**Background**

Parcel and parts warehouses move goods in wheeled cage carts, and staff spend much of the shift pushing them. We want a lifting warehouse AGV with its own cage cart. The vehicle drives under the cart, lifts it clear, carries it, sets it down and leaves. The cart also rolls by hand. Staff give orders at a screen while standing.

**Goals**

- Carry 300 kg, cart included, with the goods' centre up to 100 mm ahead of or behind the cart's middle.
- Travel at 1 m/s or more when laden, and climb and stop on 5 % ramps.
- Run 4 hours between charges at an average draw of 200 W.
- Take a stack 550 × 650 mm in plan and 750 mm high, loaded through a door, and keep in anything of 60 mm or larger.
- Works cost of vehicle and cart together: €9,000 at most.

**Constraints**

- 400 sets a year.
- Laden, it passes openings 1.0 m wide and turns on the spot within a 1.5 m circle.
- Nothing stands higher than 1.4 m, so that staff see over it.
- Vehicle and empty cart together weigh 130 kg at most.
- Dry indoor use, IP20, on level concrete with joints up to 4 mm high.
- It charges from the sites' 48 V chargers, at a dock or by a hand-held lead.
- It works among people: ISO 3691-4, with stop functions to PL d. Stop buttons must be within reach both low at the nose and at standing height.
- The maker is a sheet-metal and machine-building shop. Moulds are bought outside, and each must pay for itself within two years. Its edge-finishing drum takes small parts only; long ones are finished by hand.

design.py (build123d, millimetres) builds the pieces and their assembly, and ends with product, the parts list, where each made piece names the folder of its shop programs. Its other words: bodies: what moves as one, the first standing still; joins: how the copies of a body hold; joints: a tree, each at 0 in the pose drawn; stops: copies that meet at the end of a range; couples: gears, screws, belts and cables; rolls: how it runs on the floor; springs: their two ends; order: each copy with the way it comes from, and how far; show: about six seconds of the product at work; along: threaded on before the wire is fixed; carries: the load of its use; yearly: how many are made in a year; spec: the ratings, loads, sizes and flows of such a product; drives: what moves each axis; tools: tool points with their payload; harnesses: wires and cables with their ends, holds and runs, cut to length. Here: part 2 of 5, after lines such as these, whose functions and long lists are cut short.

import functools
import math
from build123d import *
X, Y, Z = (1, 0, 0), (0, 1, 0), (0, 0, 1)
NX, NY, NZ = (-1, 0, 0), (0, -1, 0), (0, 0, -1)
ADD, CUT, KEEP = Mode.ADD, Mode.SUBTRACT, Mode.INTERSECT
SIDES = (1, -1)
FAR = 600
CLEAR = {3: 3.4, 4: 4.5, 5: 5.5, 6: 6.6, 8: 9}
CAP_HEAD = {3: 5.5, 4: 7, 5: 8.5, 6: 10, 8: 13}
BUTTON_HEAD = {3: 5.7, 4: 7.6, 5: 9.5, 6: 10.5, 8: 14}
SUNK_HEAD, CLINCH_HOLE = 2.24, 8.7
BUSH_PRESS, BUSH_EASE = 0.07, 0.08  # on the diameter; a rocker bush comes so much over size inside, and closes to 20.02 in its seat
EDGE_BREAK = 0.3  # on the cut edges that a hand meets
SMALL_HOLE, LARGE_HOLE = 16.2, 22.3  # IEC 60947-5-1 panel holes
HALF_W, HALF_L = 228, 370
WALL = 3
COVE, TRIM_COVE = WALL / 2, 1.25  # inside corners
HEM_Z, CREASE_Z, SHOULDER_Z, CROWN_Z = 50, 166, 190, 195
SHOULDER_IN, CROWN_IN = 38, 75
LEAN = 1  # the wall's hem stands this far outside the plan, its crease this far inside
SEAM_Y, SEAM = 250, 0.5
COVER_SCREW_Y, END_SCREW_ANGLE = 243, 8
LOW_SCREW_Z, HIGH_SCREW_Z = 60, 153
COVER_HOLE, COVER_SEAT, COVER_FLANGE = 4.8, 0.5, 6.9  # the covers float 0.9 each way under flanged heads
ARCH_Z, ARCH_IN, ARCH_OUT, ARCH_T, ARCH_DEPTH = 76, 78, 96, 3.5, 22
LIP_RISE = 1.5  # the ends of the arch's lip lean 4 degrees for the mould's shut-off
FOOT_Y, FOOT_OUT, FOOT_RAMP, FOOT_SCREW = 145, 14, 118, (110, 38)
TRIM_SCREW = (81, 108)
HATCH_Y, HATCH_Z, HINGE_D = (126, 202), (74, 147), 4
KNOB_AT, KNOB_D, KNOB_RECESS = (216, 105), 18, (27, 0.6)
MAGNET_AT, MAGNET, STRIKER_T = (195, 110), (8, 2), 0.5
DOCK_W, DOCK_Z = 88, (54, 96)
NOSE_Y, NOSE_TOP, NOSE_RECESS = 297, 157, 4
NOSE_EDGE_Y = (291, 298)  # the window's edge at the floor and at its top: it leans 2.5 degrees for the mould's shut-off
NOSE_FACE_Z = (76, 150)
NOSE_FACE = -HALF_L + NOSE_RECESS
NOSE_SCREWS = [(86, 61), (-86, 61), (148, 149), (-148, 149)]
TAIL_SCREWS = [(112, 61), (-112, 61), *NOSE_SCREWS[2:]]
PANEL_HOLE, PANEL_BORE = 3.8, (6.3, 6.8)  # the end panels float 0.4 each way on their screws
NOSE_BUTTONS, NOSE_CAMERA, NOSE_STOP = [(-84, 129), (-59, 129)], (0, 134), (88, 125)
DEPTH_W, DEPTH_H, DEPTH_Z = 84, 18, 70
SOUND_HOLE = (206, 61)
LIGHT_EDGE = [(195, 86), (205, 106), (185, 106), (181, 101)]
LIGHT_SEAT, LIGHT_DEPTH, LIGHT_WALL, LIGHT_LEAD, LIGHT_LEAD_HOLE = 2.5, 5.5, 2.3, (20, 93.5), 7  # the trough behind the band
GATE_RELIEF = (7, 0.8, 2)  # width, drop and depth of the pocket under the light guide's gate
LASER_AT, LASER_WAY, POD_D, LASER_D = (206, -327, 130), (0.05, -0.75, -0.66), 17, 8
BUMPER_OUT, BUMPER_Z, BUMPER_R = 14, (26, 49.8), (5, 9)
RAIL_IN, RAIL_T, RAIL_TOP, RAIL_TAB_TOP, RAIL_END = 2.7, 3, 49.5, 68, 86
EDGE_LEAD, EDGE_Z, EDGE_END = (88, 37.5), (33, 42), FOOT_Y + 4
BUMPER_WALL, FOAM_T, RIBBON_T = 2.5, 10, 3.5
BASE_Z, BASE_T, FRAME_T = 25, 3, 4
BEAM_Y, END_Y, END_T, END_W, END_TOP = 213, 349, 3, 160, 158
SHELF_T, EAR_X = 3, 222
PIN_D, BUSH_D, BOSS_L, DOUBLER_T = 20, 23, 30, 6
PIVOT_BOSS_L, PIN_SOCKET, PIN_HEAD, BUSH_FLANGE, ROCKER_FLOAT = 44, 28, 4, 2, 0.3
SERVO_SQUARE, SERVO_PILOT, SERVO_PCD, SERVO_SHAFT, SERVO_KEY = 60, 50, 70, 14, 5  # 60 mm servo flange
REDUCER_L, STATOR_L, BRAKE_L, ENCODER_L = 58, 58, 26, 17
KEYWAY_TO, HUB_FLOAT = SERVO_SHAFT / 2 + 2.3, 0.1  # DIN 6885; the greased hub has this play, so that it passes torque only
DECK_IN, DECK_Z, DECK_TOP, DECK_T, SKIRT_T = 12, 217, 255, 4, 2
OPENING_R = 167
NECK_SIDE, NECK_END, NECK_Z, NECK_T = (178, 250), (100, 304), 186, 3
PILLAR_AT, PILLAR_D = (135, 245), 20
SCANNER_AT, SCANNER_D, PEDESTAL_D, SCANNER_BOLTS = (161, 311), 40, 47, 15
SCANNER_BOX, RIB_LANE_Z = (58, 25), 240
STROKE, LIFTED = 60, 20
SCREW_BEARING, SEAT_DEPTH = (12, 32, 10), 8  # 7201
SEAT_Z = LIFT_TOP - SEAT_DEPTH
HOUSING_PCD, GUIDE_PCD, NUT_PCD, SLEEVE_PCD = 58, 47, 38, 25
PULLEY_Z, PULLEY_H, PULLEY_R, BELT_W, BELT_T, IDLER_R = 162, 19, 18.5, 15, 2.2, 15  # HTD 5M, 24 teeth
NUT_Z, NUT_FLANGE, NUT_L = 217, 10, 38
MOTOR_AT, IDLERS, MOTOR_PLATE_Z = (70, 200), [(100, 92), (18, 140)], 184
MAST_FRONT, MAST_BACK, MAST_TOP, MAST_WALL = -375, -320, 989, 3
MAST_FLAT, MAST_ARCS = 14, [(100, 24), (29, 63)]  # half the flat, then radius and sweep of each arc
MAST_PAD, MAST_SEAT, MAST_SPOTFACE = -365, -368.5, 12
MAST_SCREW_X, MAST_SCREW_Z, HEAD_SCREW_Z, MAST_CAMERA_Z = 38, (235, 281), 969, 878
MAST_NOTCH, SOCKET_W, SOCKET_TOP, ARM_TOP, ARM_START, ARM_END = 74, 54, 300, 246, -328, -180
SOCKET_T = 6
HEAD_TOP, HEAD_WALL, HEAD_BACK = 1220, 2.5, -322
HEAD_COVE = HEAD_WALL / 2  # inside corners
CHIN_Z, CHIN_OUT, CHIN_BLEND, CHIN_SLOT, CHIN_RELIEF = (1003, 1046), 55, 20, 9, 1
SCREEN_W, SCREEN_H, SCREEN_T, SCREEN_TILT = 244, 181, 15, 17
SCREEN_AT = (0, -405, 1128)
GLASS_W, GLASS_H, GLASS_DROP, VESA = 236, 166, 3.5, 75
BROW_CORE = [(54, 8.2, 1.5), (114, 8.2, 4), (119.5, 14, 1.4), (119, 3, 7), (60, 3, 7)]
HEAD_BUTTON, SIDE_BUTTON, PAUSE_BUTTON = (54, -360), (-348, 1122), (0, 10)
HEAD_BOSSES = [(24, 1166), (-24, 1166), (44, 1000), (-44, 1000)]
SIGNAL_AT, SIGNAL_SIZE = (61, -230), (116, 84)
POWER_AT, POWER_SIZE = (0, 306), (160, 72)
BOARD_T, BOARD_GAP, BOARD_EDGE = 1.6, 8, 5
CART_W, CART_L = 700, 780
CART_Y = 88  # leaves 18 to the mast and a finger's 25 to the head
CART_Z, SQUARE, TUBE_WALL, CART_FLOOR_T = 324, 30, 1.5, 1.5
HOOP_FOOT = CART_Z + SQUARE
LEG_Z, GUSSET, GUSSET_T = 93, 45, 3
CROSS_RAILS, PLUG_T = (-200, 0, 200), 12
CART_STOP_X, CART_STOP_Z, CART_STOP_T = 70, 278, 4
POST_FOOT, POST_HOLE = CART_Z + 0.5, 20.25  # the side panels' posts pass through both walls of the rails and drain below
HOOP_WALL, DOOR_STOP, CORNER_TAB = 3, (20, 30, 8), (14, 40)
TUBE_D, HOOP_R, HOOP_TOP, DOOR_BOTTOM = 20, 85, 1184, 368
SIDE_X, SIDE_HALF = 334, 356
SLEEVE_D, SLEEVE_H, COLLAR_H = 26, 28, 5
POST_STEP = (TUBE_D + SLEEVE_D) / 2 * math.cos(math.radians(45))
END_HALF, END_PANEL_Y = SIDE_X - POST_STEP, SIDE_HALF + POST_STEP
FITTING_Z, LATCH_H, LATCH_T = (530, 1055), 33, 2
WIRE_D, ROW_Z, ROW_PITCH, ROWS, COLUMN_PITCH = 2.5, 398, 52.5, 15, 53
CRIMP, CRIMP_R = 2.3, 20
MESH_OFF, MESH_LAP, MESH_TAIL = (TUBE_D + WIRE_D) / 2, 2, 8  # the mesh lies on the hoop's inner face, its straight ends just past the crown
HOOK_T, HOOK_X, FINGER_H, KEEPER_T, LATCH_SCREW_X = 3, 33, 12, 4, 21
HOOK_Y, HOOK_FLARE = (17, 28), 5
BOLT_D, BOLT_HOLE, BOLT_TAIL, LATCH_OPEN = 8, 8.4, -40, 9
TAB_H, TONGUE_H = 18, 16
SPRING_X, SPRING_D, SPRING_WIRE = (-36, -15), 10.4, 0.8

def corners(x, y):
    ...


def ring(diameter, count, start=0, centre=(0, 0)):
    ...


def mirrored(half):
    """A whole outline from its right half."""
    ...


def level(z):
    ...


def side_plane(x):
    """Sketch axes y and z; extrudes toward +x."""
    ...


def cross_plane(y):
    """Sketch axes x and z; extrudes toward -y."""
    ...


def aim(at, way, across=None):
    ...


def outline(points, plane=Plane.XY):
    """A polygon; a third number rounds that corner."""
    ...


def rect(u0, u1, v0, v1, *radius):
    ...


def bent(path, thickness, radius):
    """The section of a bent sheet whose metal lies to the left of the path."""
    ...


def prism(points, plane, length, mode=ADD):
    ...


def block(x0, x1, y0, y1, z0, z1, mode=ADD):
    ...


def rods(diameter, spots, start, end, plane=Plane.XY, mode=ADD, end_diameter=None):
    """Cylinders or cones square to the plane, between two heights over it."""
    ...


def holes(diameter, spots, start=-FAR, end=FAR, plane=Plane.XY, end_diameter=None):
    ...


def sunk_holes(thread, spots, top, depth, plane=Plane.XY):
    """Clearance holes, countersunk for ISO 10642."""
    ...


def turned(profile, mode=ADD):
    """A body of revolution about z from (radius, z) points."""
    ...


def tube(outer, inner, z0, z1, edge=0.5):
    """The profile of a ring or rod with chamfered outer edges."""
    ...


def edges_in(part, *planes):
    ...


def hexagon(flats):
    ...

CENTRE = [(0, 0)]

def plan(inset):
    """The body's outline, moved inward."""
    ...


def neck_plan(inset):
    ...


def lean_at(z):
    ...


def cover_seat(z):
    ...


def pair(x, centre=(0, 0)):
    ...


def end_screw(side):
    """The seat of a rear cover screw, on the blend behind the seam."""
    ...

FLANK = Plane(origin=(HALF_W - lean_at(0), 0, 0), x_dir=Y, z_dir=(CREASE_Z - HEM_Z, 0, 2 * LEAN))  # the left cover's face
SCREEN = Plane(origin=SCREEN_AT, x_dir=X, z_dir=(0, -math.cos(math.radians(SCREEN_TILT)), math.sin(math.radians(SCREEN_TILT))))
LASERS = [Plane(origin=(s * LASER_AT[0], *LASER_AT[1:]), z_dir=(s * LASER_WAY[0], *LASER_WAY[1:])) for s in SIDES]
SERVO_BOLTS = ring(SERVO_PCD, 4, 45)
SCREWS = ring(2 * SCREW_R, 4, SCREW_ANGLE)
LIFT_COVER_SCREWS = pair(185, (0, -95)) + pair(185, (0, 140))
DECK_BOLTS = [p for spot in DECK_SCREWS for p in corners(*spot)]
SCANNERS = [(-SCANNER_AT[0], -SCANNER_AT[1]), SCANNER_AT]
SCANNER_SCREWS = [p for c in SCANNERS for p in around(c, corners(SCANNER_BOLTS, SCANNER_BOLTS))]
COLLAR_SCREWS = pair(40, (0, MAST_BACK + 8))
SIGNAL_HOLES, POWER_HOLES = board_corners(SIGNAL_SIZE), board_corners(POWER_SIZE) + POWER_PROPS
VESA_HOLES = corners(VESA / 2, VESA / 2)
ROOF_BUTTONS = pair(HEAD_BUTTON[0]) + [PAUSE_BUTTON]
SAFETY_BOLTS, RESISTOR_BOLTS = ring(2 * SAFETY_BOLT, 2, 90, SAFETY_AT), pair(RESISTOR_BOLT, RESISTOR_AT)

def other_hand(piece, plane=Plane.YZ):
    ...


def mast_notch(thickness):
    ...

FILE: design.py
def make_deck_floor():
    with BuildPart() as part:
        prism(plan(DECK_IN + SKIRT_T), Plane.XY, DECK_T)
        mast_notch(DECK_T)
        prism([(-SOCKET_W, MAST_PAD, 8), (SOCKET_W, MAST_PAD, 8), (SOCKET_W, ARM_END), (-SOCKET_W, ARM_END)], Plane.XY, DECK_T)  # the mast's socket stands on this tongue
        prism(mirrored([(169, ARM_END + 10, 30), (169, 228, 10), (112, 228, 6), (112, 262, 6), (85, 292, 10)]), Plane.XY, DECK_T, CUT)
        prism(rect(-45, 45, -290, -188, 6), Plane.XY, DECK_T, CUT)
        for s in SIDES:
            prism(rect(s * 62, s * 119, -272, -188, 5), Plane.XY, DECK_T, CUT)
        holes(SCANNER_D + 2, SCANNERS)
        holes(CLEAR[8], corners(*PILLAR_AT))
        holes(4, DECK_BOLTS)
        holes(3, LIFT_COVER_SCREWS + SAFETY_BOLTS)
    return part.part


def make_deck_skirt(brushed=True):
    half = (DECK_TOP - DECK_Z) / 2
    with BuildPart() as part:
        prism(plan(DECK_IN), level(-half), 2 * half)
        if brushed:
            chamfer(edges_in(part, level(-half), level(half)), EDGE_BREAK)
        prism(plan(DECK_IN + SKIRT_T), level(-half), 2 * half, CUT)
        block(-FAR, 0, -FAR, FAR, -half, half, CUT)
        block(0, 68, -FAR, 0, -half, half, CUT)
    return part.part


def make_deck_neck():
    with BuildPart() as part:
        prism(neck_plan(0), Plane.XY, DECK_Z - NECK_Z)
        prism(neck_plan(NECK_T), Plane.XY, DECK_Z - NECK_Z, CUT)
        block(-FAR, 0, -FAR, FAR, 0, FAR, CUT)
    return part.part


def make_deck_top():
    with BuildPart() as part:
        prism(plan(DECK_IN + SKIRT_T + 0.4), Plane.XY, DECK_T)
        mast_notch(DECK_T)
        holes(2 * OPENING_R, CENTRE)
        sunk_holes(4, DECK_BOLTS, DECK_T, DECK_T)
        sunk_holes(3, SCANNER_SCREWS, DECK_T, DECK_T)
        holes(3, COLLAR_SCREWS)
    return part.part


def make_mast_collar():
    with BuildPart() as part:
        prism(rect(-MAST_NOTCH - 10, MAST_NOTCH + 10, DECK_IN - HALF_L, MAST_BACK + 16, 3), Plane.XY, DECK_T)
        mast_notch(DECK_T)
        sunk_holes(3, COLLAR_SCREWS, DECK_T, DECK_T)
    return part.part


def make_mast_socket():
    foot = DECK_Z + DECK_T
    with BuildPart() as part:
        prism(bent([(-SOCKET_W, ARM_START), (-SOCKET_W, MAST_PAD), (SOCKET_W, MAST_PAD), (SOCKET_W, ARM_START)], SOCKET_T, SOCKET_T), level(foot), SOCKET_TOP - foot)
        holes(6, [(s * MAST_SCREW_X, z) for z in MAST_SCREW_Z for s in SIDES], plane=Plane.XZ)
    return part.part


def make_socket_arm():
    foot = DECK_Z + DECK_T
    with BuildPart() as part:
        prism([(ARM_START, foot), (ARM_END, foot), (ARM_END, ARM_TOP), (ARM_START, ARM_TOP)], Plane.XY, SOCKET_T)
        prism(rect(ARM_END - 14, ARM_END + 10, RIB_LANE_Z - 5, FAR, 4), Plane.XY, SOCKET_T, CUT)  # the front scanner's cable crosses
    return part.part


def make_deck_rib():
    """Takes the mast's moment from the socket's arms to the neck"""
    with BuildPart() as part:
        prism(mirrored([(NECK_SIDE[0], DECK_Z + DECK_T), (NECK_SIDE[0], ARM_TOP, 15)]), Plane.XY, SOCKET_T)
    return part.part


# ---------------------------------------------------------------- covers


@functools.cache
def skin(wall=0, hem=HEM_Z):
    """The orange body as one solid, or the room inside a wall."""
    rows = [(lean_at(hem) + wall, hem), (LEAN + wall, CREASE_Z - 0.55 * wall), (SHOULDER_IN + 0.35 * wall, SHOULDER_Z - 0.95 * wall), (CROWN_IN, CROWN_Z - wall)]
    with BuildPart() as part:
        loft([outline(plan(inset), level(z)) for inset, z in rows], ruled=True)
    return part.part


@functools.cache
def cover_room():
    """The room inside the covers, rounded behind the crease"""
    inside = skin(WALL, HEM_Z - 10)
    with BuildPart() as part:
        add(inside)
        fillet(part.edges().filter_by_position(Axis.Z, CREASE_Z - WALL, CREASE_Z), COVE)
    return part.part


def cover_shell():
    add(skin())
    add(cover_room(), mode=CUT)
    prism(neck_plan(-0.6), level(CREASE_Z), FAR, CUT)


def nose_window(gap=0):
    return [(-FAR, 0), (-NOSE_EDGE_Y[0] - gap, 0), (-NOSE_EDGE_Y[1] - gap, NOSE_TOP - gap, 10), (-FAR, NOSE_TOP - gap)]


def dock_window():
    return mirrored([(DOCK_W / 2 + 3, 0), (DOCK_W / 2 + 1, DOCK_Z[1] + 1, 5)])


PEDESTAL_Z = 175


def pedestal_room():
    with BuildPart() as part:
        rods(PEDESTAL_D - 2 * WALL + 1.5, SCANNERS[:1], CREASE_Z, CROWN_Z - WALL + 0.5, end_diameter=PEDESTAL_D - 2 * WALL)
        fillet(part.edges().sort_by(Axis.Z)[-1], COVE)
    return part.part


def make_front_cover(drilled=True):
    """With the pedestal under its scanner. Turned round, it is the rear cover."""
    with BuildPart() as part:
        add(skin())
        rods(PEDESTAL_D + 1, SCANNERS[:1], PEDESTAL_Z, CROWN_Z + 0.5, end_diameter=PEDESTAL_D)
        add(cover_room(), mode=CUT)
        add(pedestal_room(), mode=CUT)
        prism(neck_plan(-0.6), level(CREASE_Z), FAR, CUT)
        block(-FAR, FAR, -SEAM_Y - SEAM, FAR, 0, FAR, CUT)
        prism(nose_window(), side_plane(-FAR), 2 * FAR, CUT)
        for s in SIDES if drilled else ():
            holes(COVER_HOLE, CENTRE, -6, 1, Plane(Rot(Z=180) * end_screw(s).location))
    return part.part


def arch(radius, foot=0):
    return [(-radius, foot), (radius, foot), (radius, ARCH_Z + radius, radius - 0.5), (-radius, ARCH_Z + radius, radius - 0.5)]


def side_cover():
    cover_shell()
    block(0, FAR, -SEAM_Y, SEAM_Y, 0, FAR, KEEP)
    prism(arch(ARCH_IN + 3.2), side_plane(HALF_W - 12), 20, CUT)
    loft([outline(arch(ARCH_IN + 4.2 + w), FLANK.offset(w)) for w in (-2, 1)], ruled=True, mode=CUT)  # this chamfer clears the trim's cove
    holes(CLEAR[3] + 0.2, pair(TRIM_SCREW[0], (0, TRIM_SCREW[1])), plane=Plane.YZ)
    rods(9, pair(COVER_SCREW_Y, (0, HIGH_SCREW_Z)), EAR_X, HALF_W - WALL, Plane.YZ, end_diameter=9.4)
    for z in (LOW_SCREW_Z, HIGH_SCREW_Z):
        holes(COVER_HOLE, pair(COVER_SCREW_Y, (0, z)), plane=Plane.YZ)
        holes(COVER_FLANGE + 2, pair(COVER_SCREW_Y, (0, z)), cover_seat(z), FAR, Plane.YZ)


def make_right_cover():
    with BuildPart() as part:
        side_cover()
    return part.part


def make_left_cover():
    with BuildPart() as part:
        side_cover()
        prism(rect(HATCH_Y[0] - HINGE_D - 0.6, HATCH_Y[1] + 0.6, HATCH_Z[0] - 0.6, HATCH_Z[1] + 0.6, 1), side_plane(HALF_W - 10), 20, CUT)
        holes(KNOB_D + 1.5, [KNOB_AT], plane=Plane.YZ)
        edge, ledge_z = HATCH_Y[1] + 0.6, (HATCH_Z[0] + 4, HATCH_Z[1] - 24)
        (y, z), r = KNOB_AT, KNOB_RECESS[0] / 2
        prism([(edge - 1, z - r), (y + r, z - r, r - 0.5), (y + r, z + r, r - 0.5), (edge - 1, z + r)], FLANK.offset(-KNOB_RECESS[1]), WALL, CUT)
        prism(rect(edge - 14, edge + WALL, *ledge_z), FLANK.offset(-WALL - 4), 4)  # the hatch shuts on this ledge and its magnet
        prism(rect(edge, edge + WALL, *ledge_z), FLANK.offset(-WALL - 1), 2)
        holes(MAGNET[0] + 0.4, [MAGNET_AT], -WALL - STRIKER_T - MAGNET[1], 0, FLANK)
    return part.part


def make_hatch():
    with BuildPart() as part:
        prism(rect(*HATCH_Y, *HATCH_Z, 1), level(-WALL), WALL)
        holes(16, [(HATCH_Y[1] + 6, HATCH_Z[1] - 15)])  # a notch for the fingernail
    return part.part


def trim_foot(side, wall):
    """The block at each end of the arch that caps the bumper, or the room in it."""
    back = -WALL - bool(wall)
    rows = [(back, 0), (FOOT_OUT - 3 - wall / 2, 0.4), (FOOT_OUT - wall, 3 - wall / 2)]
    return [outline(rect(side * (ARCH_IN + 8 + wall + d), side * (FOOT_Y - wall - d), BASE_Z + wall + d, BUMPER_Z[1] - wall - d, 1), level(w)) for w, d in rows]


def ramp_feet(wall):
    """Slopes the feet down to the arch."""
    prism(mirrored([(ARCH_OUT - 3, ARCH_T - wall), (FOOT_RAMP, FOOT_OUT - wall), (FOOT_RAMP, FAR)]), cross_plane(FAR), FAR, CUT)


def make_arch_trim():
    """Drawn on the cover's face: x along the robot, y up, z outward."""
    root = outline(arch(ARCH_IN + 2.6, BASE_Z))
    with BuildPart() as hollows:
        for s in SIDES:
            loft(trim_foot(s, 2.5), ruled=True)
        ramp_feet(2.5)
    with BuildPart() as part:
        loft([outline(arch(ARCH_OUT, BASE_Z)), outline(arch(ARCH_OUT - 1.5, BASE_Z + 0.1), level(ARCH_T))], ruled=True)
        loft([outline(arch(ARCH_IN + 2, BASE_Z + LIP_RISE), level(-ARCH_DEPTH)), root], ruled=True)
        fillet(part.edges().filter_by(lambda edge: root.face().is_inside(edge @ 0.5, 0.001) and (edge @ 0.5).Y > BASE_Z + 1), TRIM_COVE)
        for s in SIDES:
            loft(trim_foot(s, 0), ruled=True)
        add(hollows.part, mode=CUT)
        loft([outline(arch(r), level(w)) for r, w in ((ARCH_IN - 0.5, -ARCH_DEPTH), (ARCH_IN, ARCH_T - 2), (ARCH_IN + 2, ARCH_T))], ruled=True, mode=CUT)
        feet = pair(FOOT_SCREW[0], (0, FOOT_SCREW[1]))
        rods(13, feet, -RAIL_IN - 1.1, FOOT_OUT - 2, end_diameter=14)
        ramp_feet(0)
        holes(9, feet, -0.5, FOOT_OUT, end_diameter=10)
        holes(CLEAR[3] + 0.4, feet)
        sunk_holes(3, pair(TRIM_SCREW[0], (0, TRIM_SCREW[1])), ARCH_T, ARCH_T)
    return part.part


@functools.cache
def nose_form(depth=0):
    """The nose's recessed face with its flared chin and brow, or the same so much deeper."""
    rows = [(lean_at(HEM_Z) + 0.5, HEM_Z - 10), (0, HEM_Z + 2), (NOSE_RECESS, NOSE_FACE_Z[0]), (NOSE_RECESS, NOSE_FACE_Z[1]), (1.5, NOSE_TOP - 3), (1.5, NOSE_TOP + 5)]
    with BuildPart() as part:
        loft([outline(plan(inset + depth), level(z)) for inset, z in rows], ruled=True)
    return part.part


def nose_body(wall):
    """The recessed face between two rims that lie flush with the cover."""
    with BuildPart() as part:
        add(skin(wall, HEM_Z - 10))
        block(-FAR, FAR, -NOSE_Y - 9 + wall, -SEAM_Y, 0, NOSE_TOP + 4, KEEP)
        add(nose_form(wall))
    return part.part


def light_outline(gap):
    return mirrored([(x + gap * a, z + gap * b) for (x, z), (a, b) in zip(LIGHT_EDGE, ((1, -1), (2, 1), (-1, 1), (-1, 1)))])


def light_band(gap, depth=LIGHT_SEAT):
    with BuildPart() as part:
        loft([outline(light_outline(gap - 0.8), cross_plane(-NOSE_Y)), outline(light_outline(gap + 0.1), cross_plane(-HALF_L - 2))], ruled=True)
        add(nose_form(depth), mode=CUT)
    return part.part


def light_trough():
    """Stands behind the whole band, round both corners, and holds the LED strip"""
    with BuildPart() as part:
        loft([outline(light_outline(LIGHT_WALL - 1.6), cross_plane(-NOSE_Y - 3)), outline(light_outline(LIGHT_WALL - 0.4), cross_plane(-HALF_L - 2))], ruled=True)
        add(nose_form(1), mode=KEEP)
        add(nose_form(LIGHT_DEPTH + LIGHT_WALL), mode=CUT)
    return part.part


def end_panel(screws):
    """The dark panel in an end cover's window, with four sunk screw bosses."""
    plate = cross_plane(-END_Y - END_T)
    add(nose_body(0))
    add(nose_body(WALL), mode=CUT)
    prism(nose_window(SEAM), side_plane(-FAR), 2 * FAR, KEEP)
    block(-FAR, FAR, -FAR, 0, 0, HEM_Z, CUT)
    rods(10, screws[:2], 0, 15, plate, end_diameter=10.6)
    rods(10, screws[2:], 0, 13.6, plate, end_diameter=10.6)
    holes(PANEL_BORE[0], screws, 2.5, 20, plate, PANEL_BORE[1])
    holes(PANEL_HOLE, screws, 0, 3, plate)


def make_tail_panel():
    """Comes off for the fuses and the battery's plugs. Its face is"""
    with BuildPart() as part:
        end_panel(TAIL_SCREWS)
        prism(dock_window(), cross_plane(0), FAR, CUT)
    return part.part


def depth_flare(*rows):
    """Sections round the depth camera, each so much wider than it and so far before the nose plate."""
    x, z = DEPTH_W / 2, DEPTH_H / 2
    return [outline(rect(-x - 2 * d, x + 2 * d, DEPTH_Z - z - d, DEPTH_Z + z + d, z - 0.5 + d), cross_plane(-END_Y - END_T - w)) for d, w in rows]


def make_nose_panel(bored=True):
    plate = cross_plane(-END_Y - END_T)
    width, drop, depth = GATE_RELIEF
    with BuildPart() as backing:  # carries the wall round the camera's recess, so that its window ends in a land
        loft(depth_flare((2, 10.5), (8, 16)), ruled=True)
        add(nose_form(1), mode=KEEP)
    with BuildPart() as part:
        end_panel(NOSE_SCREWS)
        add(backing.part)
        add(light_trough())
        add(light_band(0.2), mode=CUT)
        add(light_band(-0.8, LIGHT_DEPTH), mode=CUT)
        prism(rect(-width / 2, width / 2, LIGHT_EDGE[0][1] - drop, LIGHT_LEAD[1], 0.5), cross_plane(NOSE_FACE + depth), WALL, CUT)
        holes(SMALL_HOLE, NOSE_BUTTONS + [NOSE_CAMERA, NOSE_STOP], 0, 30, plate)  # IEC 60947-5-1 panel holes
        holes(8, pair(SOUND_HOLE[0], (0, SOUND_HOLE[1])), -45, -15, plate, 9)
        prism(rect(-DEPTH_W / 2 - 0.5, DEPTH_W / 2 + 0.5, DEPTH_Z - 9.5, DEPTH_Z + 9.5, 9), plate, 30, CUT)
        loft(depth_flare((0.1, 12.2), (6, 18)), ruled=True, mode=CUT)
        if bored:
            holes(LIGHT_LEAD_HOLE, [LIGHT_LEAD], 0, 30, plate)
            for laser in LASERS:
                holes(LASER_D + 0.5, CENTRE, -34, 0, laser)
    return part.part


def make_nose_light_guide():
    """Opal, so that it spreads the strip's unbroken line over its height and into its tips."""
    with BuildPart() as part:
        add(light_band(0))
        add(nose_form(-0.3), mode=KEEP)
    return part.part


@functools.cache
def make_left_laser_pod():
    with BuildPart() as part:
        rods(POD_D, CENTRE, -34, 0, LASERS[0])
        add(nose_form(), mode=CUT)
        block(0, FAR, -FAR, -NOSE_Y - 9.5, 0, NOSE_FACE_Z[1], KEEP)
        holes(LASER_D + 0.2, CENTRE, -34, 0, LASERS[0])
    return part.part


def make_right_laser_pod():
    return other_hand(make_left_laser_pod())


def bumper_band(outer, inner, z0, z1, end):
    with BuildPart() as part:
        prism(plan(outer), level(z0), z1 - z0)
        prism(plan(inner), level(z0), z1 - z0, CUT)
        block(-FAR, FAR, -FAR, end, 0, FAR, CUT)
    return part.part


def bumper_form(wall):
    with BuildPart() as part:
        prism(plan(wall - BUMPER_OUT), level(BUMPER_Z[0] + wall), BUMPER_Z[1] - BUMPER_Z[0] - 2 * wall)
        fillet(part.edges().group_by(Axis.Z)[-1], BUMPER_R[1] - wall)
        fillet(part.edges().group_by(Axis.Z)[0], BUMPER_R[0] - wall)
        prism(plan(RAIL_IN - wall), Plane.XY, FAR, CUT)
    return part.part


def make_bumper():
    """A soft hollow section, shut by the rail that its two lips are bonded to. The ribbon switch trips in the first millimetre, and the foam behind it then gives way."""
    outside, hollow = bumper_form(0), bumper_form(BUMPER_WALL)
    with BuildPart() as part:
        add(outside)
        add(hollow, mode=CUT)
        prism(plan(-3), level(EDGE_Z[0] - 0.5), EDGE_Z[1] - EDGE_Z[0] + 1, CUT)
        block(-FAR, FAR, -FAR, FOOT_Y + 0.5, 0, FAR, CUT)
    return part.part


# ---------------------------------------------------------------- mast and head


def mast_section(z, inset=0, forward=0, back=MAST_BACK):
    """A D: a narrow flat in front, two arcs and a slightly flared flank on each side, and a flat back."""
    with BuildSketch(level(z)) as sketch:
        with BuildLine():
            last = Line((0, MAST_FRONT + inset - forward), (MAST_FLAT - forward * FLARE, MAST_FRONT + inset - forward))
            for radius, sweep_angle in MAST_ARCS:
                last = JernArc(last @ 1, last % 1, radius - inset, sweep_angle)
            end = last @ 1
            Polyline(end, (end.X + (back - end.Y) * FLARE, back), (0, back))
            mirror(about=Plane.YZ)
        make_face()
    return sketch.sketch


FLARE_ANGLE = 90 - sum(sweep_angle for _, sweep_angle in MAST_ARCS)
FLARE = math.tan(math.radians(FLARE_ANGLE))
FLANK_X = mast_section(0).bounding_box().max.X + (SIDE_BUTTON[0] - MAST_BACK) * FLARE
HEAD_FLANK = Plane(origin=(FLANK_X, *SIDE_BUTTON), z_dir=(1, -FLARE, 0))
HEAD_ROOF = Plane(origin=(0, HEAD_BUTTON[1], HEAD_TOP), x_dir=X, z_dir=(0, -math.tan(math.radians(1)), 1))
HEAD_SOLE = Plane(origin=(0, HEAD_BACK, MAST_TOP), x_dir=X, z_dir=(0, math.tan(math.radians(0.6)), 1))


def make_mast(machined=True):
    length = MAST_TOP - DECK_Z
    with BuildPart() as part:
        extrude(mast_section(DECK_Z), length, dir=Z)
        fillet(part.edges().filter_by(Axis.Z).group_by(Axis.Y)[-1], 4)
        extrude(mast_section(DECK_Z, MAST_WALL, back=MAST_BACK - MAST_WALL), length, dir=Z, mode=CUT)
        for s in SIDES:
            block(s * (MAST_SCREW_X - 8), s * (MAST_SCREW_X + 8), MAST_PAD - 3, MAST_PAD, DECK_Z, MAST_TOP)  # seats for socket and head
            block(s * (MAST_SCREW_X - 8), s * (MAST_SCREW_X + 4), MAST_PAD - 5.8, MAST_PAD, DECK_Z, MAST_TOP)
        if machined:
            chamfer(edges_in(part, level(DECK_Z), level(MAST_TOP)), EDGE_BREAK)
            seat = cross_plane(MAST_SEAT)
            spots = [(s * MAST_SCREW_X, z) for z in (*MAST_SCREW_Z, HEAD_SCREW_Z) for s in SIDES]
            holes(MAST_SPOTFACE, spots, 0, 10, seat)
            chamfer(part.edges(Select.LAST).filter_by(GeomType.BSPLINE), EDGE_BREAK)
            holes(CLEAR[6], spots, -10, 0, seat)
            holes(SMALL_HOLE, [(0, MAST_CAMERA_Z)], -10, 10, seat)
            prism(rect(-SOCKET_W - 3, SOCKET_W + 3, 0, ARM_TOP + 4, 6), cross_plane(MAST_BACK), MAST_WALL + 1, CUT)  # arms and cables pass
    return part.part


def head_body(wall=0):
    """The column's top with its chin and spigot, or the room inside."""
    slope = math.atan2(CHIN_OUT, CHIN_Z[1] - CHIN_Z[0])
    rise, foot, radius = wall * math.tan(slope / 2), CHIN_Z[0] - CHIN_BLEND * math.tan(slope / 2), CHIN_BLEND + wall
    back = HEAD_BACK + 4 * wall
    blend = [(foot + radius * math.sin(angle), radius * (1 - math.cos(angle))) for angle in (0, slope / 2, slope)]
    neck, chin = [(MAST_TOP - 1, 0), blend[0]], [blend[-1], (CHIN_Z[1] + rise, CHIN_OUT), (HEAD_TOP + 5, CHIN_OUT)]
    with BuildPart() as spigot:
        extrude(mast_section(HEAD_SCREW_Z - 12 - wall, MAST_WALL + 0.3 + wall, back=back - 2), MAST_TOP - HEAD_SCREW_Z + 13 + 2 * wall, dir=Z)
        block(-FAR, FAR, -FAR, MAST_PAD + wall, 0, 2 * FAR, CUT)
    with BuildPart() as part:
        for rows in (neck, blend, chin):
            loft([mast_section(z, wall, forward, back) for z, forward in rows], ruled=rows is not blend)
        split(bisect_by=SCREEN.offset(-wall), keep=Keep.BOTTOM)
        split(bisect_by=HEAD_ROOF.offset(-wall), keep=Keep.BOTTOM)
        split(bisect_by=HEAD_SOLE.offset(wall), keep=Keep.TOP)
        add(spigot.part)
    return part.part

def make_head_shell(drilled=True):
    back, pad = cross_plane(HEAD_BACK), cross_plane(MAST_PAD)
    with BuildPart() as room:
        add(head_body(HEAD_WALL))
        fillet(edges_in(room, SCREEN.offset(-HEAD_WALL), HEAD_ROOF.offset(-HEAD_WALL)).filter_by_position(Axis.Y, -FAR, HEAD_BACK), HEAD_COVE)
        fillet(edges_in(room, HEAD_SOLE.offset(HEAD_WALL)).sort_by(Axis.Y)[0], HEAD_COVE)
        holes(10, HEAD_BOSSES, 0, 80, back, 11.6)
        holes(11, pair(MAST_SCREW_X, (0, HEAD_SCREW_Z)), -8, 0, pad, 11.4)
    with BuildPart() as relief:  # the pointed hollow under the chin camera
        prism([(-CHIN_SLOT, CHIN_Z[0] + 9), (-CHIN_SLOT, CHIN_Z[0] - 1, 8), (0, MAST_TOP + 0.5, 2), (CHIN_SLOT, CHIN_Z[0] - 1, 8), (CHIN_SLOT, CHIN_Z[0] + 9)], pad, 80)
        add(head_body(CHIN_RELIEF), mode=CUT)
    with BuildPart() as part:
        add(head_body())
        add([room.part, relief.part], mode=CUT)
        holes(6, HEAD_BOSSES, 0, 7, back)
        holes(6, HEAD_BOSSES[:2], 7, 80, back, 7.6)
        holes(6, HEAD_BOSSES[2:], 7, 45, back, 5.2)
        holes(6, pair(MAST_SCREW_X, (0, HEAD_SCREW_Z)), -8, 0, pad)
        prism(rect(-28, 28, SCREEN_AT[2] - 26, SCREEN_AT[2] + 26, 5), cross_plane(MAST_FRONT), 80, CUT)  # the screen's plugs
        prism(rect(-8, 8, HEAD_TOP - 16, HEAD_TOP - 5, 2), cross_plane(MAST_PAD), 80, CUT)  # the light's lead
        prism(rect(-CHIN_SLOT, CHIN_SLOT, CHIN_Z[0] + 4, CHIN_Z[1] - 5, 5), cross_plane(MAST_PAD), 80, CUT)
        if drilled:
            holes(SMALL_HOLE, ROOF_BUTTONS, -4, 1, HEAD_ROOF)  # IEC 60947-5-1 panel holes
            holes(SMALL_HOLE, CENTRE, -4, 1, HEAD_FLANK)
            holes(CLEAR[4], VESA_HOLES, -4, 1, SCREEN)
    return part.part


def make_head_back():
    with BuildPart() as part:
        prism(rect(-72.5, 72.5, MAST_TOP + 0.3, HEAD_TOP + 0.5, 2), Plane.XY, MAST_BACK - HEAD_BACK)
        holes(CLEAR[5], HEAD_BOSSES)
    return part.part


def head_light_outline(gap, drop=0):
    return mirrored([(52 + gap, SCREEN_H / 2 - 7.5 - drop), (59 + gap, SCREEN_H / 2 + gap)])


def screen_pocket():
    with BuildPart() as part:
        loft([outline(rect(-GLASS_W / 2 - d, GLASS_W / 2 + d, -GLASS_H / 2 - GLASS_DROP - d, GLASS_H / 2 - GLASS_DROP + d, 7), level(w)) for d, w in ((0.2, HEAD_WALL), (0.5, SCREEN_T))], ruled=True)
        fillet(edges_in(part, level(HEAD_WALL)), HEAD_COVE)
    return part.part


def make_screen_housing():
    with BuildPart() as cores:  # the brow is cored from behind
        for s in SIDES:
            extrude(outline([(s * x, SCREEN_H / 2 - drop, radius) for x, drop, radius in BROW_CORE]), SCREEN_T - HEAD_WALL, taper=1)
        fillet(edges_in(cores, level(SCREEN_T - HEAD_WALL)), 1)
    with BuildPart() as part:
        loft([outline(rect(d - SCREEN_W / 2, SCREEN_W / 2 - d, d - SCREEN_H / 2, SCREEN_H / 2 - d, 10 - d), level(w)) for d, w in ((2, 0), (0.4, 2), (0, SCREEN_T))], ruled=True)
        add(screen_pocket(), mode=CUT)
        loft([outline(head_light_outline(0.9, 0.15)), outline(head_light_outline(0.3), level(SCREEN_T))], ruled=True, mode=CUT)
        add(cores.part, mode=CUT)
        prism(rect(-28, 28, -26, 26, 5), Plane.XY, HEAD_WALL, CUT)
        holes(CLEAR[4], VESA_HOLES)  # VESA 75
    return part.part


def make_head_light_guide():
    with BuildPart() as part:
        prism(head_light_outline(0), level(SCREEN_T - 8), 8)
    return part.part


# ---------------------------------------------------------------- cart


def square_tube(length, mitred=False):
    """30 x 30 x 1.5 along z, about its middle."""
    half = SQUARE / 2
    with BuildPart() as part:
        prism(rect(-half, half, -half, half, 3), level(-length / 2), length)
        prism(rect(TUBE_WALL - half, half - TUBE_WALL, TUBE_WALL - half, half - TUBE_WALL, 3 - TUBE_WALL), level(-length / 2), length, CUT)
        for s in SIDES if mitred else ():
            split(bisect_by=Plane(origin=(0, 0, s * (length / 2 - half)), z_dir=(-1, 0, s)), keep=Keep.BOTTOM)
    return part.part


POST_HOLES = [(SIDE_X - (CART_W - SQUARE) / 2, s * SIDE_HALF) for s in SIDES]


def make_cart_side_rail():
    rail = square_tube(CART_L, mitred=True)
    with BuildPart() as part:
        add(rail)
        holes(POST_HOLE, POST_HOLES, plane=Plane.XZ)
    return part.part


def make_cart_end_rail():
    return square_tube(CART_W, mitred=True)


def make_cart_cross_rail():
    return square_tube(CART_W - 2 * SQUARE)


def make_cart_stop():
    """Meets the lift plate's rear edge, lowered or raised, while the mast is 18 from the front rail and the head 25 from the door.
    The robot docks 15 short of it, and the pad bears all four rails as far as 39 short"""
    front, rear, edge = CART_Y + CROSS_RAILS[-1] + SQUARE / 2, CART_Y + CART_L / 2 - SQUARE, HALF_L - DECK_IN
    low, high = CART_Z + 4, HOOP_FOOT - 4
    with BuildPart() as part:
        prism([(front, high), (front, low), (edge, low, 3), (edge, CART_STOP_Z, 3), (edge + 14, CART_STOP_Z, 6), (rear, low), (rear, high)], level(-CART_STOP_T / 2), CART_STOP_T)
    return part.part


def make_cart_leg():
    return square_tube(CART_Z - LEG_Z)


def make_leg_plug():
    half = SQUARE / 2 - TUBE_WALL - 0.1
    with BuildPart() as part:
        prism(rect(-half, half, -half, half, 2), Plane.XY, PLUG_T)
        holes(12, CENTRE)
    return part.part


def make_gusset():
    with BuildPart() as part:
        prism([(0, 0), (GUSSET - 5, 0), (GUSSET - 5, -2), (2, -GUSSET), (0, -GUSSET)], level(-GUSSET_T / 2), GUSSET_T)
    return part.part


def make_cart_floor(brushed=True):
    with BuildPart() as part:
        prism(rect(1 - CART_W / 2, CART_W / 2 - 1, 1 - CART_L / 2, CART_L / 2 - 1, 2), Plane.XY, CART_FLOOR_T)
        if brushed:
            chamfer(edges_in(part, level(0), level(CART_FLOOR_T)), EDGE_BREAK)
        holes(TUBE_D + 0.3, corners(SIDE_X, SIDE_HALF) + pair(END_HALF, (0, END_PANEL_Y)))  # the hoops pass through to the rails
        holes(10, pair(SIDE_X - POST_STEP / 2, (0, SIDE_HALF + POST_STEP / 2)))
    return part.part


def bent_round(path, radius, diameter, wall=None):
    """Tube or wire bent through (x, z) points."""
    with BuildPart() as part:
        with BuildLine(Plane.XZ) as line:
            FilletPolyline(*path, radius=radius)
        start, second = (Vector(x, 0, z) for x, z in path[:2])
        with BuildSketch(Plane(origin=start, z_dir=second - start, x_dir=Y)):
            Circle(diameter / 2)
            if wall:
                Circle(diameter / 2 - wall, mode=CUT)
        sweep(path=line.wire())
    return part.part


DOOR_MIDDLE = (HOOP_TOP + DOOR_BOTTOM) / 2


def hoop_path(half, foot):
    return [(-half, 0), (-half, HOOP_TOP - foot), (half, HOOP_TOP - foot), (half, 0)]


ROW_HEIGHTS = [ROW_Z + k * ROW_PITCH for k in range(ROWS)]
SIDE_HOOP, REAR_HOOP, DOOR_HOOP = hoop_path(SIDE_HALF, POST_FOOT), hoop_path(END_HALF, HOOP_FOOT), hoop_path(END_HALF, DOOR_MIDDLE)


def hoop(path):
    return bent_round(path, HOOP_R, TUBE_D, HOOP_WALL)


def make_side_hoop():
    return hoop(SIDE_HOOP)


def make_rear_hoop():
    return hoop(REAR_HOOP)


BOLT_WAYS = [aim((s * END_HALF + TUBE_D / 2, 0, abs(z - DOOR_MIDDLE)), X) for s, z in zip((-1, 1), FITTING_Z)]


def door_hoop(bolt_way):  # the closed frame is bent in two halves
    half = hoop(DOOR_HOOP)
    with BuildPart() as part:
        add(half)
        holes(BOLT_HOLE, CENTRE, -TUBE_D - 1, 1, Plane(bolt_way))
    return part.part


def make_lower_door_hoop():
    return door_hoop(BOLT_WAYS[0])


def make_upper_door_hoop():
    return door_hoop(BOLT_WAYS[1])


def past_bend(offset):
    """How far past the centre of a hoop's corner a wire ends, when it lies so far off that centre."""
    return math.sqrt(HOOP_R**2 - max(offset, 0) ** 2) + MESH_LAP


def upright_wire(offset, door):
    """It passes before and behind the level wires in turn."""
    top = HOOP_TOP - HOOP_R + past_bend(offset)
    foot = DOOR_BOTTOM + HOOP_R - past_bend(offset) if door else HOOP_FOOT + CART_FLOOR_T
    waves = [(CRIMP * (-1) ** k, z) for k, z in enumerate(ROW_HEIGHTS)]
    return bent_round([(0, foot), (0, foot + MESH_TAIL), *waves, (0, top - MESH_TAIL), (0, top)], CRIMP_R, WIRE_D)


def mesh(half, count, door=False):
    """Ready-made crimped mesh, welded at every crossing and cut to its hoop."""
    uprights = [Pos(k * COLUMN_PITCH, 0) * Rot(Z=90 + 180 * k) * upright_wire(abs(k) * COLUMN_PITCH - half + HOOP_R, door) for k in range(-count, count + 1)]
    with BuildPart() as part:
        for z in ROW_HEIGHTS:
            reach = half - HOOP_R + past_bend(max(z - HOOP_TOP, DOOR_BOTTOM - z if door else -HOOP_R) + HOOP_R)
            rods(WIRE_D, [(0, z)], -reach, reach, Plane.YZ)
        add(uprights)
    return part.part


def flat_lug(width, height, thickness):
    with BuildPart() as part:
        prism(rect(-width / 2, width / 2, -height / 2, height / 2, 3), level(-thickness / 2), thickness)
    return part.part


def make_door_stop():
    return flat_lug(*DOOR_STOP)


def make_corner_tab():  # ties the rear panel to a side panel
    return flat_lug(*CORNER_TAB, (SLEEVE_D - TUBE_D) / 2)


def sleeve(diameter, height, play=0.6):
    with BuildPart() as part:
        turned(tube(diameter, TUBE_D + play, -height / 2, height / 2))
    return part.part


def make_hinge_sleeve():
    return sleeve(SLEEVE_D, SLEEVE_H)


def make_collar():
    return sleeve(SLEEVE_D - 1, COLLAR_H, play=0.4)


def latch_strip(path, thickness, upper_half, plane):
    """A strip bent in plan, and trimmed alike above and below."""
    prism(bent(path, thickness, thickness), level(-LATCH_H / 2), LATCH_H)
    prism(upper_half + [(p[0], -p[1], *p[2:]) for p in reversed(upper_half)], plane, 2 * FAR, KEEP)


def make_latch():
    """The thumb tab that draws the bolt. It slides behind the cover, whose tongue ends its travel."""
    face, flange = -TUBE_D / 2 - HOOK_T + LATCH_T + 0.3, LATCH_H / 2 - 1
    window_end = SPRING_X[0] + LATCH_OPEN + 0.95
    with BuildPart() as part:
        latch_strip([(SPRING_X[1], 9), (SPRING_X[1], face), (-54, face), (-64, face - 10)], LATCH_T, [(-FAR, TAB_H / 2), (-48, TAB_H / 2, 2), (-48, flange, 4), (FAR, flange)], cross_plane(FAR))
        fillet(part.edges().filter_by(lambda edge: abs(edge.length - LATCH_T) < 1e-6).group_by(Axis.X)[0], TAB_H / 2 - 1)
        prism(rect(BOLT_TAIL - 3, window_end, -TONGUE_H / 2 - 0.4, TONGUE_H / 2 + 0.4), cross_plane(0), FAR, CUT)
        holes(BOLT_D + 0.1, CENTRE, SPRING_X[1], 0, Plane.YZ)
    return part.part


def make_latch_bolt():
    """Runs through the door's post. Its tip is bevelled, so that the door slams shut"""
    length = HOOK_X - BOLT_TAIL
    with BuildPart() as part:
        rods(BOLT_D, CENTRE, 0, length + 1)
        split(bisect_by=Plane(origin=(0, 0, length - BOLT_D / 2), z_dir=(-1, 0, 1)), keep=Keep.BOTTOM)
    return part.part


def make_latch_hook():
    """Welded to the door's post, it reaches round the keeper, so that the side panel cannot spring off the bolt.
    It passes the keeper with 2 of room, and its flared tip draws in a post that leans out by 7."""
    path = [(HOOK_X + HOOK_FLARE, HOOK_Y[1]), (HOOK_X, HOOK_Y[0]), (HOOK_X, -TUBE_D / 2), (-7, -TUBE_D / 2)]
    with BuildPart() as part:
        latch_strip(path, HOOK_T, [(-FAR, LATCH_H / 2), (2, LATCH_H / 2, 2), (2, FINGER_H / 2, 2), (FAR, FINGER_H / 2)], side_plane(-FAR))
        fillet(part.edges().filter_by(lambda edge: abs(edge.length - HOOK_T) < 1e-6).group_by(Axis.Y)[-1], FINGER_H / 2 - 1)
        holes(4, [(LATCH_SCREW_X, 0)], plane=Plane.XZ)
    return part.part


def make_latch_cover():
    """Its tongue bears the spring and guides the bolt's tail."""
    face, shoulder = -TUBE_D / 2 - HOOK_T, SPRING_X[0] + 7
    with BuildPart() as part:
        latch_strip([(HOOK_X - HOOK_T, face), (SPRING_X[0], face), (SPRING_X[0], 9)], LATCH_T, [(-FAR, TONGUE_H / 2), (shoulder, TONGUE_H / 2, 2), (shoulder, LATCH_H / 2, 2), (FAR, LATCH_H / 2)], cross_plane(FAR))
        holes(BOLT_HOLE + 0.2, CENTRE, plane=Plane.YZ)
        holes(CLEAR[4], [(LATCH_SCREW_X, 0)], plane=Plane.XZ)
    return part.part


def make_latch_keeper():
    """Welded to the side panel's post. Its slot is high, for a door that sags."""
    with BuildPart() as part:
        prism(rect(-8.8, 23, -LATCH_H / 2, LATCH_H / 2, 1.5), Plane.XY, KEEPER_T)
        prism(rect(-BOLT_D / 2 - 0.4, BOLT_D / 2 + 1, -7, 7, 2), Plane.XY, KEEPER_T, CUT)
    return part.part


def make_latch_spring():
    return plain_ring(SPRING_D, SPRING_D - 2 * SPRING_WIRE, SPRING_X[1] - SPRING_X[0])


# ---------------------------------------------------------------- boards


# The nets on each connector, from pin 1 on
POWER_PLUGS = {
    "J1": ["GND", "BATTERY"], "J2": ["+48V", "FUSED"], "J3": ["DRIVES", "+48V"], "J4": ["GND", "LEFT"], "J5": ["GND", "RIGHT"],
    "J6": ["GND", "LIFT"], "J7": ["GND", "CONVERTER"], "J8": ["GND", "CHARGER"], "J9": ["GND", "DOCK"], "J10": ["CANH", "CANL"], "J11": ["+24V", "PRECHARGE", "CANH", "CANL", "SCREEN"],
}
DRIVE_CONTROL = ["CANH", "CANL", "CONTROL", "GND", "STO_A", "STO_B", "RUN"]
SIGNAL_PLUGS = {
    "J1": ["SUPPLY", "GND", "ENABLE"],
    "J2": ["+24V", "GND", "CANH", "CANL"],
    "J3": ["TEST_A", "CHAIN_A", "TEST_B", "CHAIN_B", "GND", "POWER_KEY", "+24V", "RESET_KEY", "+24V", "LIGHTS", "+24V", "LASERS", "+24V", "LASERS"],
    "J4": ["CHAIN_A", "STOP_A", "CHAIN_B", "STOP_B", "+24V", "GO_KEY", "TEST_A", "PUSH_A", "TEST_B", "PUSH_B", "+24V", "LIGHTS", "+24V", "GND", "+24V", "PAUSE_KEY"],
    "J5": ["+24V", "DRIVE_COIL", "+24V", "DOCK_COIL", "REAR_EDGE", "REAR_RETURN", "+24V", "PILOT", "+24V", "PRECHARGE", *DRIVE_CONTROL, "LIFT_BRAKE", "GND", "GND"],
    "J6": [*DRIVE_CONTROL, "BRAKES", "RELEASE", "GND"],
    "J7": ["+24V", "LIFT_LOW", "GND", "+24V", "LIFT_HIGH", "GND", "+24V", "CART", "GND"],
    "J8": ["FRONT_EDGE", "FRONT_RETURN"],
    "J9": ["CONTROL", "GND", "TEST_A", "STOP_A", "TEST_B", "STOP_B", "FRONT_EDGE", "FRONT_RETURN", "REAR_EDGE", "REAR_RETURN", "RESET_KEY", "PILOT", "STO_A", "STO_B", "RUN", "BRAKES",
           "PUSH_A", "LIFT_LOW", "CART", "PUSH_B", "LIFT_BRAKE", "RELEASE"],
}


def bare_board(size, screws):
    with BuildPart() as part:
        block(-size[0] / 2, size[0] / 2, -size[1] / 2, size[1] / 2, 0, BOARD_T)
        holes(3.2, screws)
    return part.part


def make_signal_board():
    return bare_board(SIGNAL_SIZE, SIGNAL_HOLES)


def make_power_board():
    return bare_board(POWER_SIZE, POWER_HOLES)


# ---------------------------------------------------------------- standard parts


@functools.cache
def screw(standard, d, length):
    with BuildPart() as part:
        shank = [(0, -length), (0.39 * d, -length), (d / 2, 0.11 * d - length)]
        if standard == 4762:
            r, top, key = CAP_HEAD[d] / 2, d, 0.8 * d
            turned(shank + [(d / 2, 0), (r, 0), (r, 0.9 * d), (0.9 * r, top), (0, top)])
        elif standard == 7380:
            r, top, key = BUTTON_HEAD[d] / 2, 0.55 * d, 0.62 * d
            turned(shank + [(d / 2, 0), (r, 0), (r, 0.15 * top), (0.85 * r, 0.55 * top), (0.45 * r, top), (0, top)])
        else:
            r, top, key = SUNK_HEAD * d / 2, 0, 0.62 * d
            turned(shank + [(d / 2, d / 2 - r), (r, top), (0, top)])
        prism(hexagon(key), level(top - 0.4 * d), d, CUT)
    return part.part


def flanged_screw(length):  # ISO 7380-2 M3
    plain = screw(7380, 3, length)
    with BuildPart() as part:
        add(plain)
        turned([(1, 0), (COVER_FLANGE / 2, 0), (COVER_FLANGE / 2, 0.6), (2, 0.6)])
    return part.part


def plain_ring(outer, inner, height, foot=0):
    with BuildPart() as part:
        rods(outer, CENTRE, foot, foot + height)
        if inner:
            holes(inner, CENTRE)
    return part.part


def hex_nut(thread, flats, height):
    with BuildPart() as part:
        prism(hexagon(flats), Plane.XY, height)
        holes(thread, CENTRE)
    return part.part


def standoff(thread, flats, length, stud):
    with BuildPart() as part:
        prism(hexagon(flats), Plane.XY, length)
        rods(thread, CENTRE, -stud, 0)
        holes(thread, CENTRE, length - 2 * thread, length)
    return part.part


def circlip(outer, inner, thickness):
    with BuildPart() as part:
        add(plain_ring(outer, inner, thickness))
        block(0, outer, -1.5, 1.5, 0, thickness, CUT)
    return part.part


def revolved(profile):
    with BuildPart() as part:
        turned(profile)
    return part.part


def flanged_bush():
    bore, seat = (PIN_D + BUSH_EASE) / 2, (BUSH_D + BUSH_PRESS) / 2
    return revolved([(bore, -13), (seat - 0.5, -13), (seat, -12), (seat, 0), (15, 0), (15, BUSH_FLANGE), (bore + 0.5, BUSH_FLANGE), (bore, BUSH_FLANGE - 0.5)])


def grommet():
    return revolved([(4.5, -1.5), (7.5, -1.5), (7.5, 0), (6, 0), (6, END_T), (7.5, END_T), (7.5, END_T + 1.5), (4.5, END_T + 1.5)])


def clinch_nut():
    return revolved([(3, -0.9), (CLINCH_HOLE / 2, -0.9), (CLINCH_HOLE / 2, 0), (5.5, 0), (5.5, 4), (3, 4)])


def nylon_nut(thread, flats, height):
    with BuildPart() as part:
        add(hex_nut(thread, flats, height))
        turned([(thread / 2, height), (0.47 * flats, height), (0.4 * flats, height + 1.5), (thread / 2, height + 1.5)])
    return part.part


# ---------------------------------------------------------------- bought drive units

HALF_SQUARE = SERVO_SQUARE / 2
SERVO_FLANGE = rect(-HALF_SQUARE, HALF_SQUARE, -HALF_SQUARE, HALF_SQUARE, 6)
SERVO_L = STATOR_L + BRAKE_L + ENCODER_L
POWER_SOCKET, FEEDBACK_SOCKET = (HALF_SQUARE + 8, 0, 12 - STATOR_L), (HALF_SQUARE + 6, 0, ENCODER_L / 2 - SERVO_L)
ANGLE_REDUCER_L = 75


def socket_boss(mouth):
    block(HALF_SQUARE - 6, mouth[0], -8, 8, mouth[2] - 8, mouth[2] + 8)


def servo_stator():
    with BuildPart() as part:
        prism(SERVO_FLANGE, level(-STATOR_L), STATOR_L)
        holes(20, ring(SERVO_PCD + 10, 4, 45), -STATOR_L, -7)
        rods(SERVO_PILOT, CENTRE, 0, 3)
        socket_boss(POWER_SOCKET)
        holes(CLEAR[4], SERVO_BOLTS)
        holes(SERVO_SHAFT + 0.1, CENTRE)
        holes(31, CENTRE, 8 - STATOR_L, -9)
    return part.part


def servo_rotor():
    with BuildPart() as part:
        rods(SERVO_SHAFT, CENTRE, 5 - SERVO_L, 25)
        block(0, SERVO_SHAFT / 2 + 2, -SERVO_KEY / 2, SERVO_KEY / 2, 7, 23)
        rods(30, CENTRE, 8.1 - STATOR_L, -9.1)
        rods(44, CENTRE, -STATOR_L - 9, -STATOR_L - 5)  # brake disc
        rods(34, CENTRE, 8 - SERVO_L, 9 - SERVO_L)  # code disc
    return part.part


def servo_brake():
    with BuildPart() as part:
        rods(58, CENTRE, -STATOR_L - BRAKE_L, -STATOR_L)
        holes(SERVO_SHAFT + 2, CENTRE)
        holes(46, CENTRE, -STATOR_L - 9.2, -STATOR_L - 4.8)
    return part.part


def servo_encoder():
    with BuildPart() as part:
        rods(54, CENTRE, -SERVO_L, ENCODER_L - SERVO_L)
        socket_boss(FEEDBACK_SOCKET)
        holes(40, CENTRE, 3 - SERVO_L, 0)
    return part.part


def output_flange():
    rods(SERVO_PILOT - 0.04, CENTRE, 0, 3)
    holes(5, SERVO_BOLTS, -10, 0)
    holes(17.1, CENTRE, -8, 3)
    holes(41, CENTRE, -23, -8)


def motor_flange(plane, depth):
    holes(SERVO_PILOT, CENTRE, -3.5, 0, plane)
    holes(4, SERVO_BOLTS, -12, 0, plane)
    holes(26.1, CENTRE, -29.1, 0, plane)
    holes(15, CENTRE, -depth, 0, plane)


def reducer_case():
    with BuildPart() as part:
        prism(SERVO_FLANGE, level(-10), 10)
        rods(58, CENTRE, -REDUCER_L, 0)
        prism(SERVO_FLANGE, level(-REDUCER_L), 12)
        output_flange()
        motor_flange(Plane(origin=(0, 0, -REDUCER_L), x_dir=X, z_dir=NZ), REDUCER_L - 10)
    return part.part


def angle_reducer_case():
    face = Plane(origin=(ANGLE_REDUCER_L, 0, -HALF_SQUARE), x_dir=Y, z_dir=X)
    with BuildPart() as part:
        prism(SERVO_FLANGE, level(-SERVO_SQUARE), SERVO_SQUARE)
        rods(56, CENTRE, -50, 0, face)
        prism(SERVO_FLANGE, face.offset(-12), 12)
        output_flange()
        motor_flange(face, ANGLE_REDUCER_L - 5)
    return part.part


def reducer_input(length):
    """The keyed hub and sun shaft; z = 0 lies on the motor's face."""
    with BuildPart() as part:
        turned([(SERVO_SHAFT / 2, 5), (13, 5), (13, 29), (7, 29), (7, length), (0, length), (0, 25), (SERVO_SHAFT / 2, 25)])
        block(0, KEYWAY_TO, -SERVO_KEY / 2, SERVO_KEY / 2, 5, 25, CUT)
    return part.part


def reducer_output(length):
    with BuildPart() as part:
        turned([(0, -10), (7.1, -10), (7.1, -22.9), (20, -22.9), (20, -8.1), (8.5, -8.1), (8.5, 4), (SERVO_SHAFT / 2, 4), (SERVO_SHAFT / 2, length - 0.5), (SERVO_SHAFT / 2 - 0.5, length), (0, length)])
        block(0, SERVO_SHAFT / 2 + 2, -SERVO_KEY / 2, SERVO_KEY / 2, 9, length - 2)
    return part.part


def ball_screw():
    with BuildPart() as part:
        rods(SCREW_BEARING[0], CENTRE, SEAT_Z - 11, PULLEY_Z + PULLEY_H)
        rods(16, CENTRE, PULLEY_Z + PULLEY_H, NUT_Z + NUT_L + STROKE - LIFTED + 2)
        block(0, 7.5, -2, 2, PULLEY_Z + 2, PULLEY_Z + PULLEY_H - 2)
    return part.part


def ball_nut():
    with BuildPart() as part:
        turned([(8.05, 0), (24, 0), (24, NUT_FLANGE), (13.98, NUT_FLANGE), (13.98, NUT_L), (8.05, NUT_L)])
        block(-FAR, FAR, -20, 20, 0, NUT_L, KEEP)
        holes(CLEAR[5], ring(NUT_PCD, 4, 45) + ring(NUT_PCD, 2))  # DIN 69051 form B
    return part.part


def pulley(bore, key, hub=0):
    with BuildPart() as part:
        turned([(0, 0), (21.5, 0), (21.5, 1.5), (PULLEY_R, 1.5), (PULLEY_R, PULLEY_H - 1.5), (21.5, PULLEY_H - 1.5), (21.5, PULLEY_H), (0, PULLEY_H)])
        if hub:
            rods(17, CENTRE, -hub, 0)
        else:
            holes(4, [(0, PULLEY_H / 2)], 0, FAR, Plane.XZ)
        holes(bore, CENTRE)
        block(0, bore / 2 + key * 0.45, -key / 2, key / 2, -FAR, FAR, CUT)
    return part.part


def belt_side(offset):
    """The belt's toothed side, or its back at an offset of its thickness."""
    toothed, back = PULLEY_R + offset, offset - BELT_T - IDLER_R
    wheels = [(SCREWS[0], toothed), (IDLERS[0], back), (MOTOR_AT, toothed), (IDLERS[1], back), *((c, toothed) for c in SCREWS[1:])]
    spans = []
    for (a, ra), (b, rb) in zip(wheels, wheels[1:] + wheels[:1]):
        run = Vector(b) - Vector(a)
        normal = run.normalized().rotate(Axis.Z, -math.degrees(math.acos((ra - rb) / run.length)))
        spans.append((Vector(a) + normal * ra, Vector(b) + normal * rb))
    with BuildSketch() as sketch:
        with BuildLine():
            for (start, end), (following, _) in zip(spans, spans[1:] + spans[:1]):
                Line(start, end)
                TangentArc(end, following, tangent=end - start)
        make_face()
    return sketch.sketch
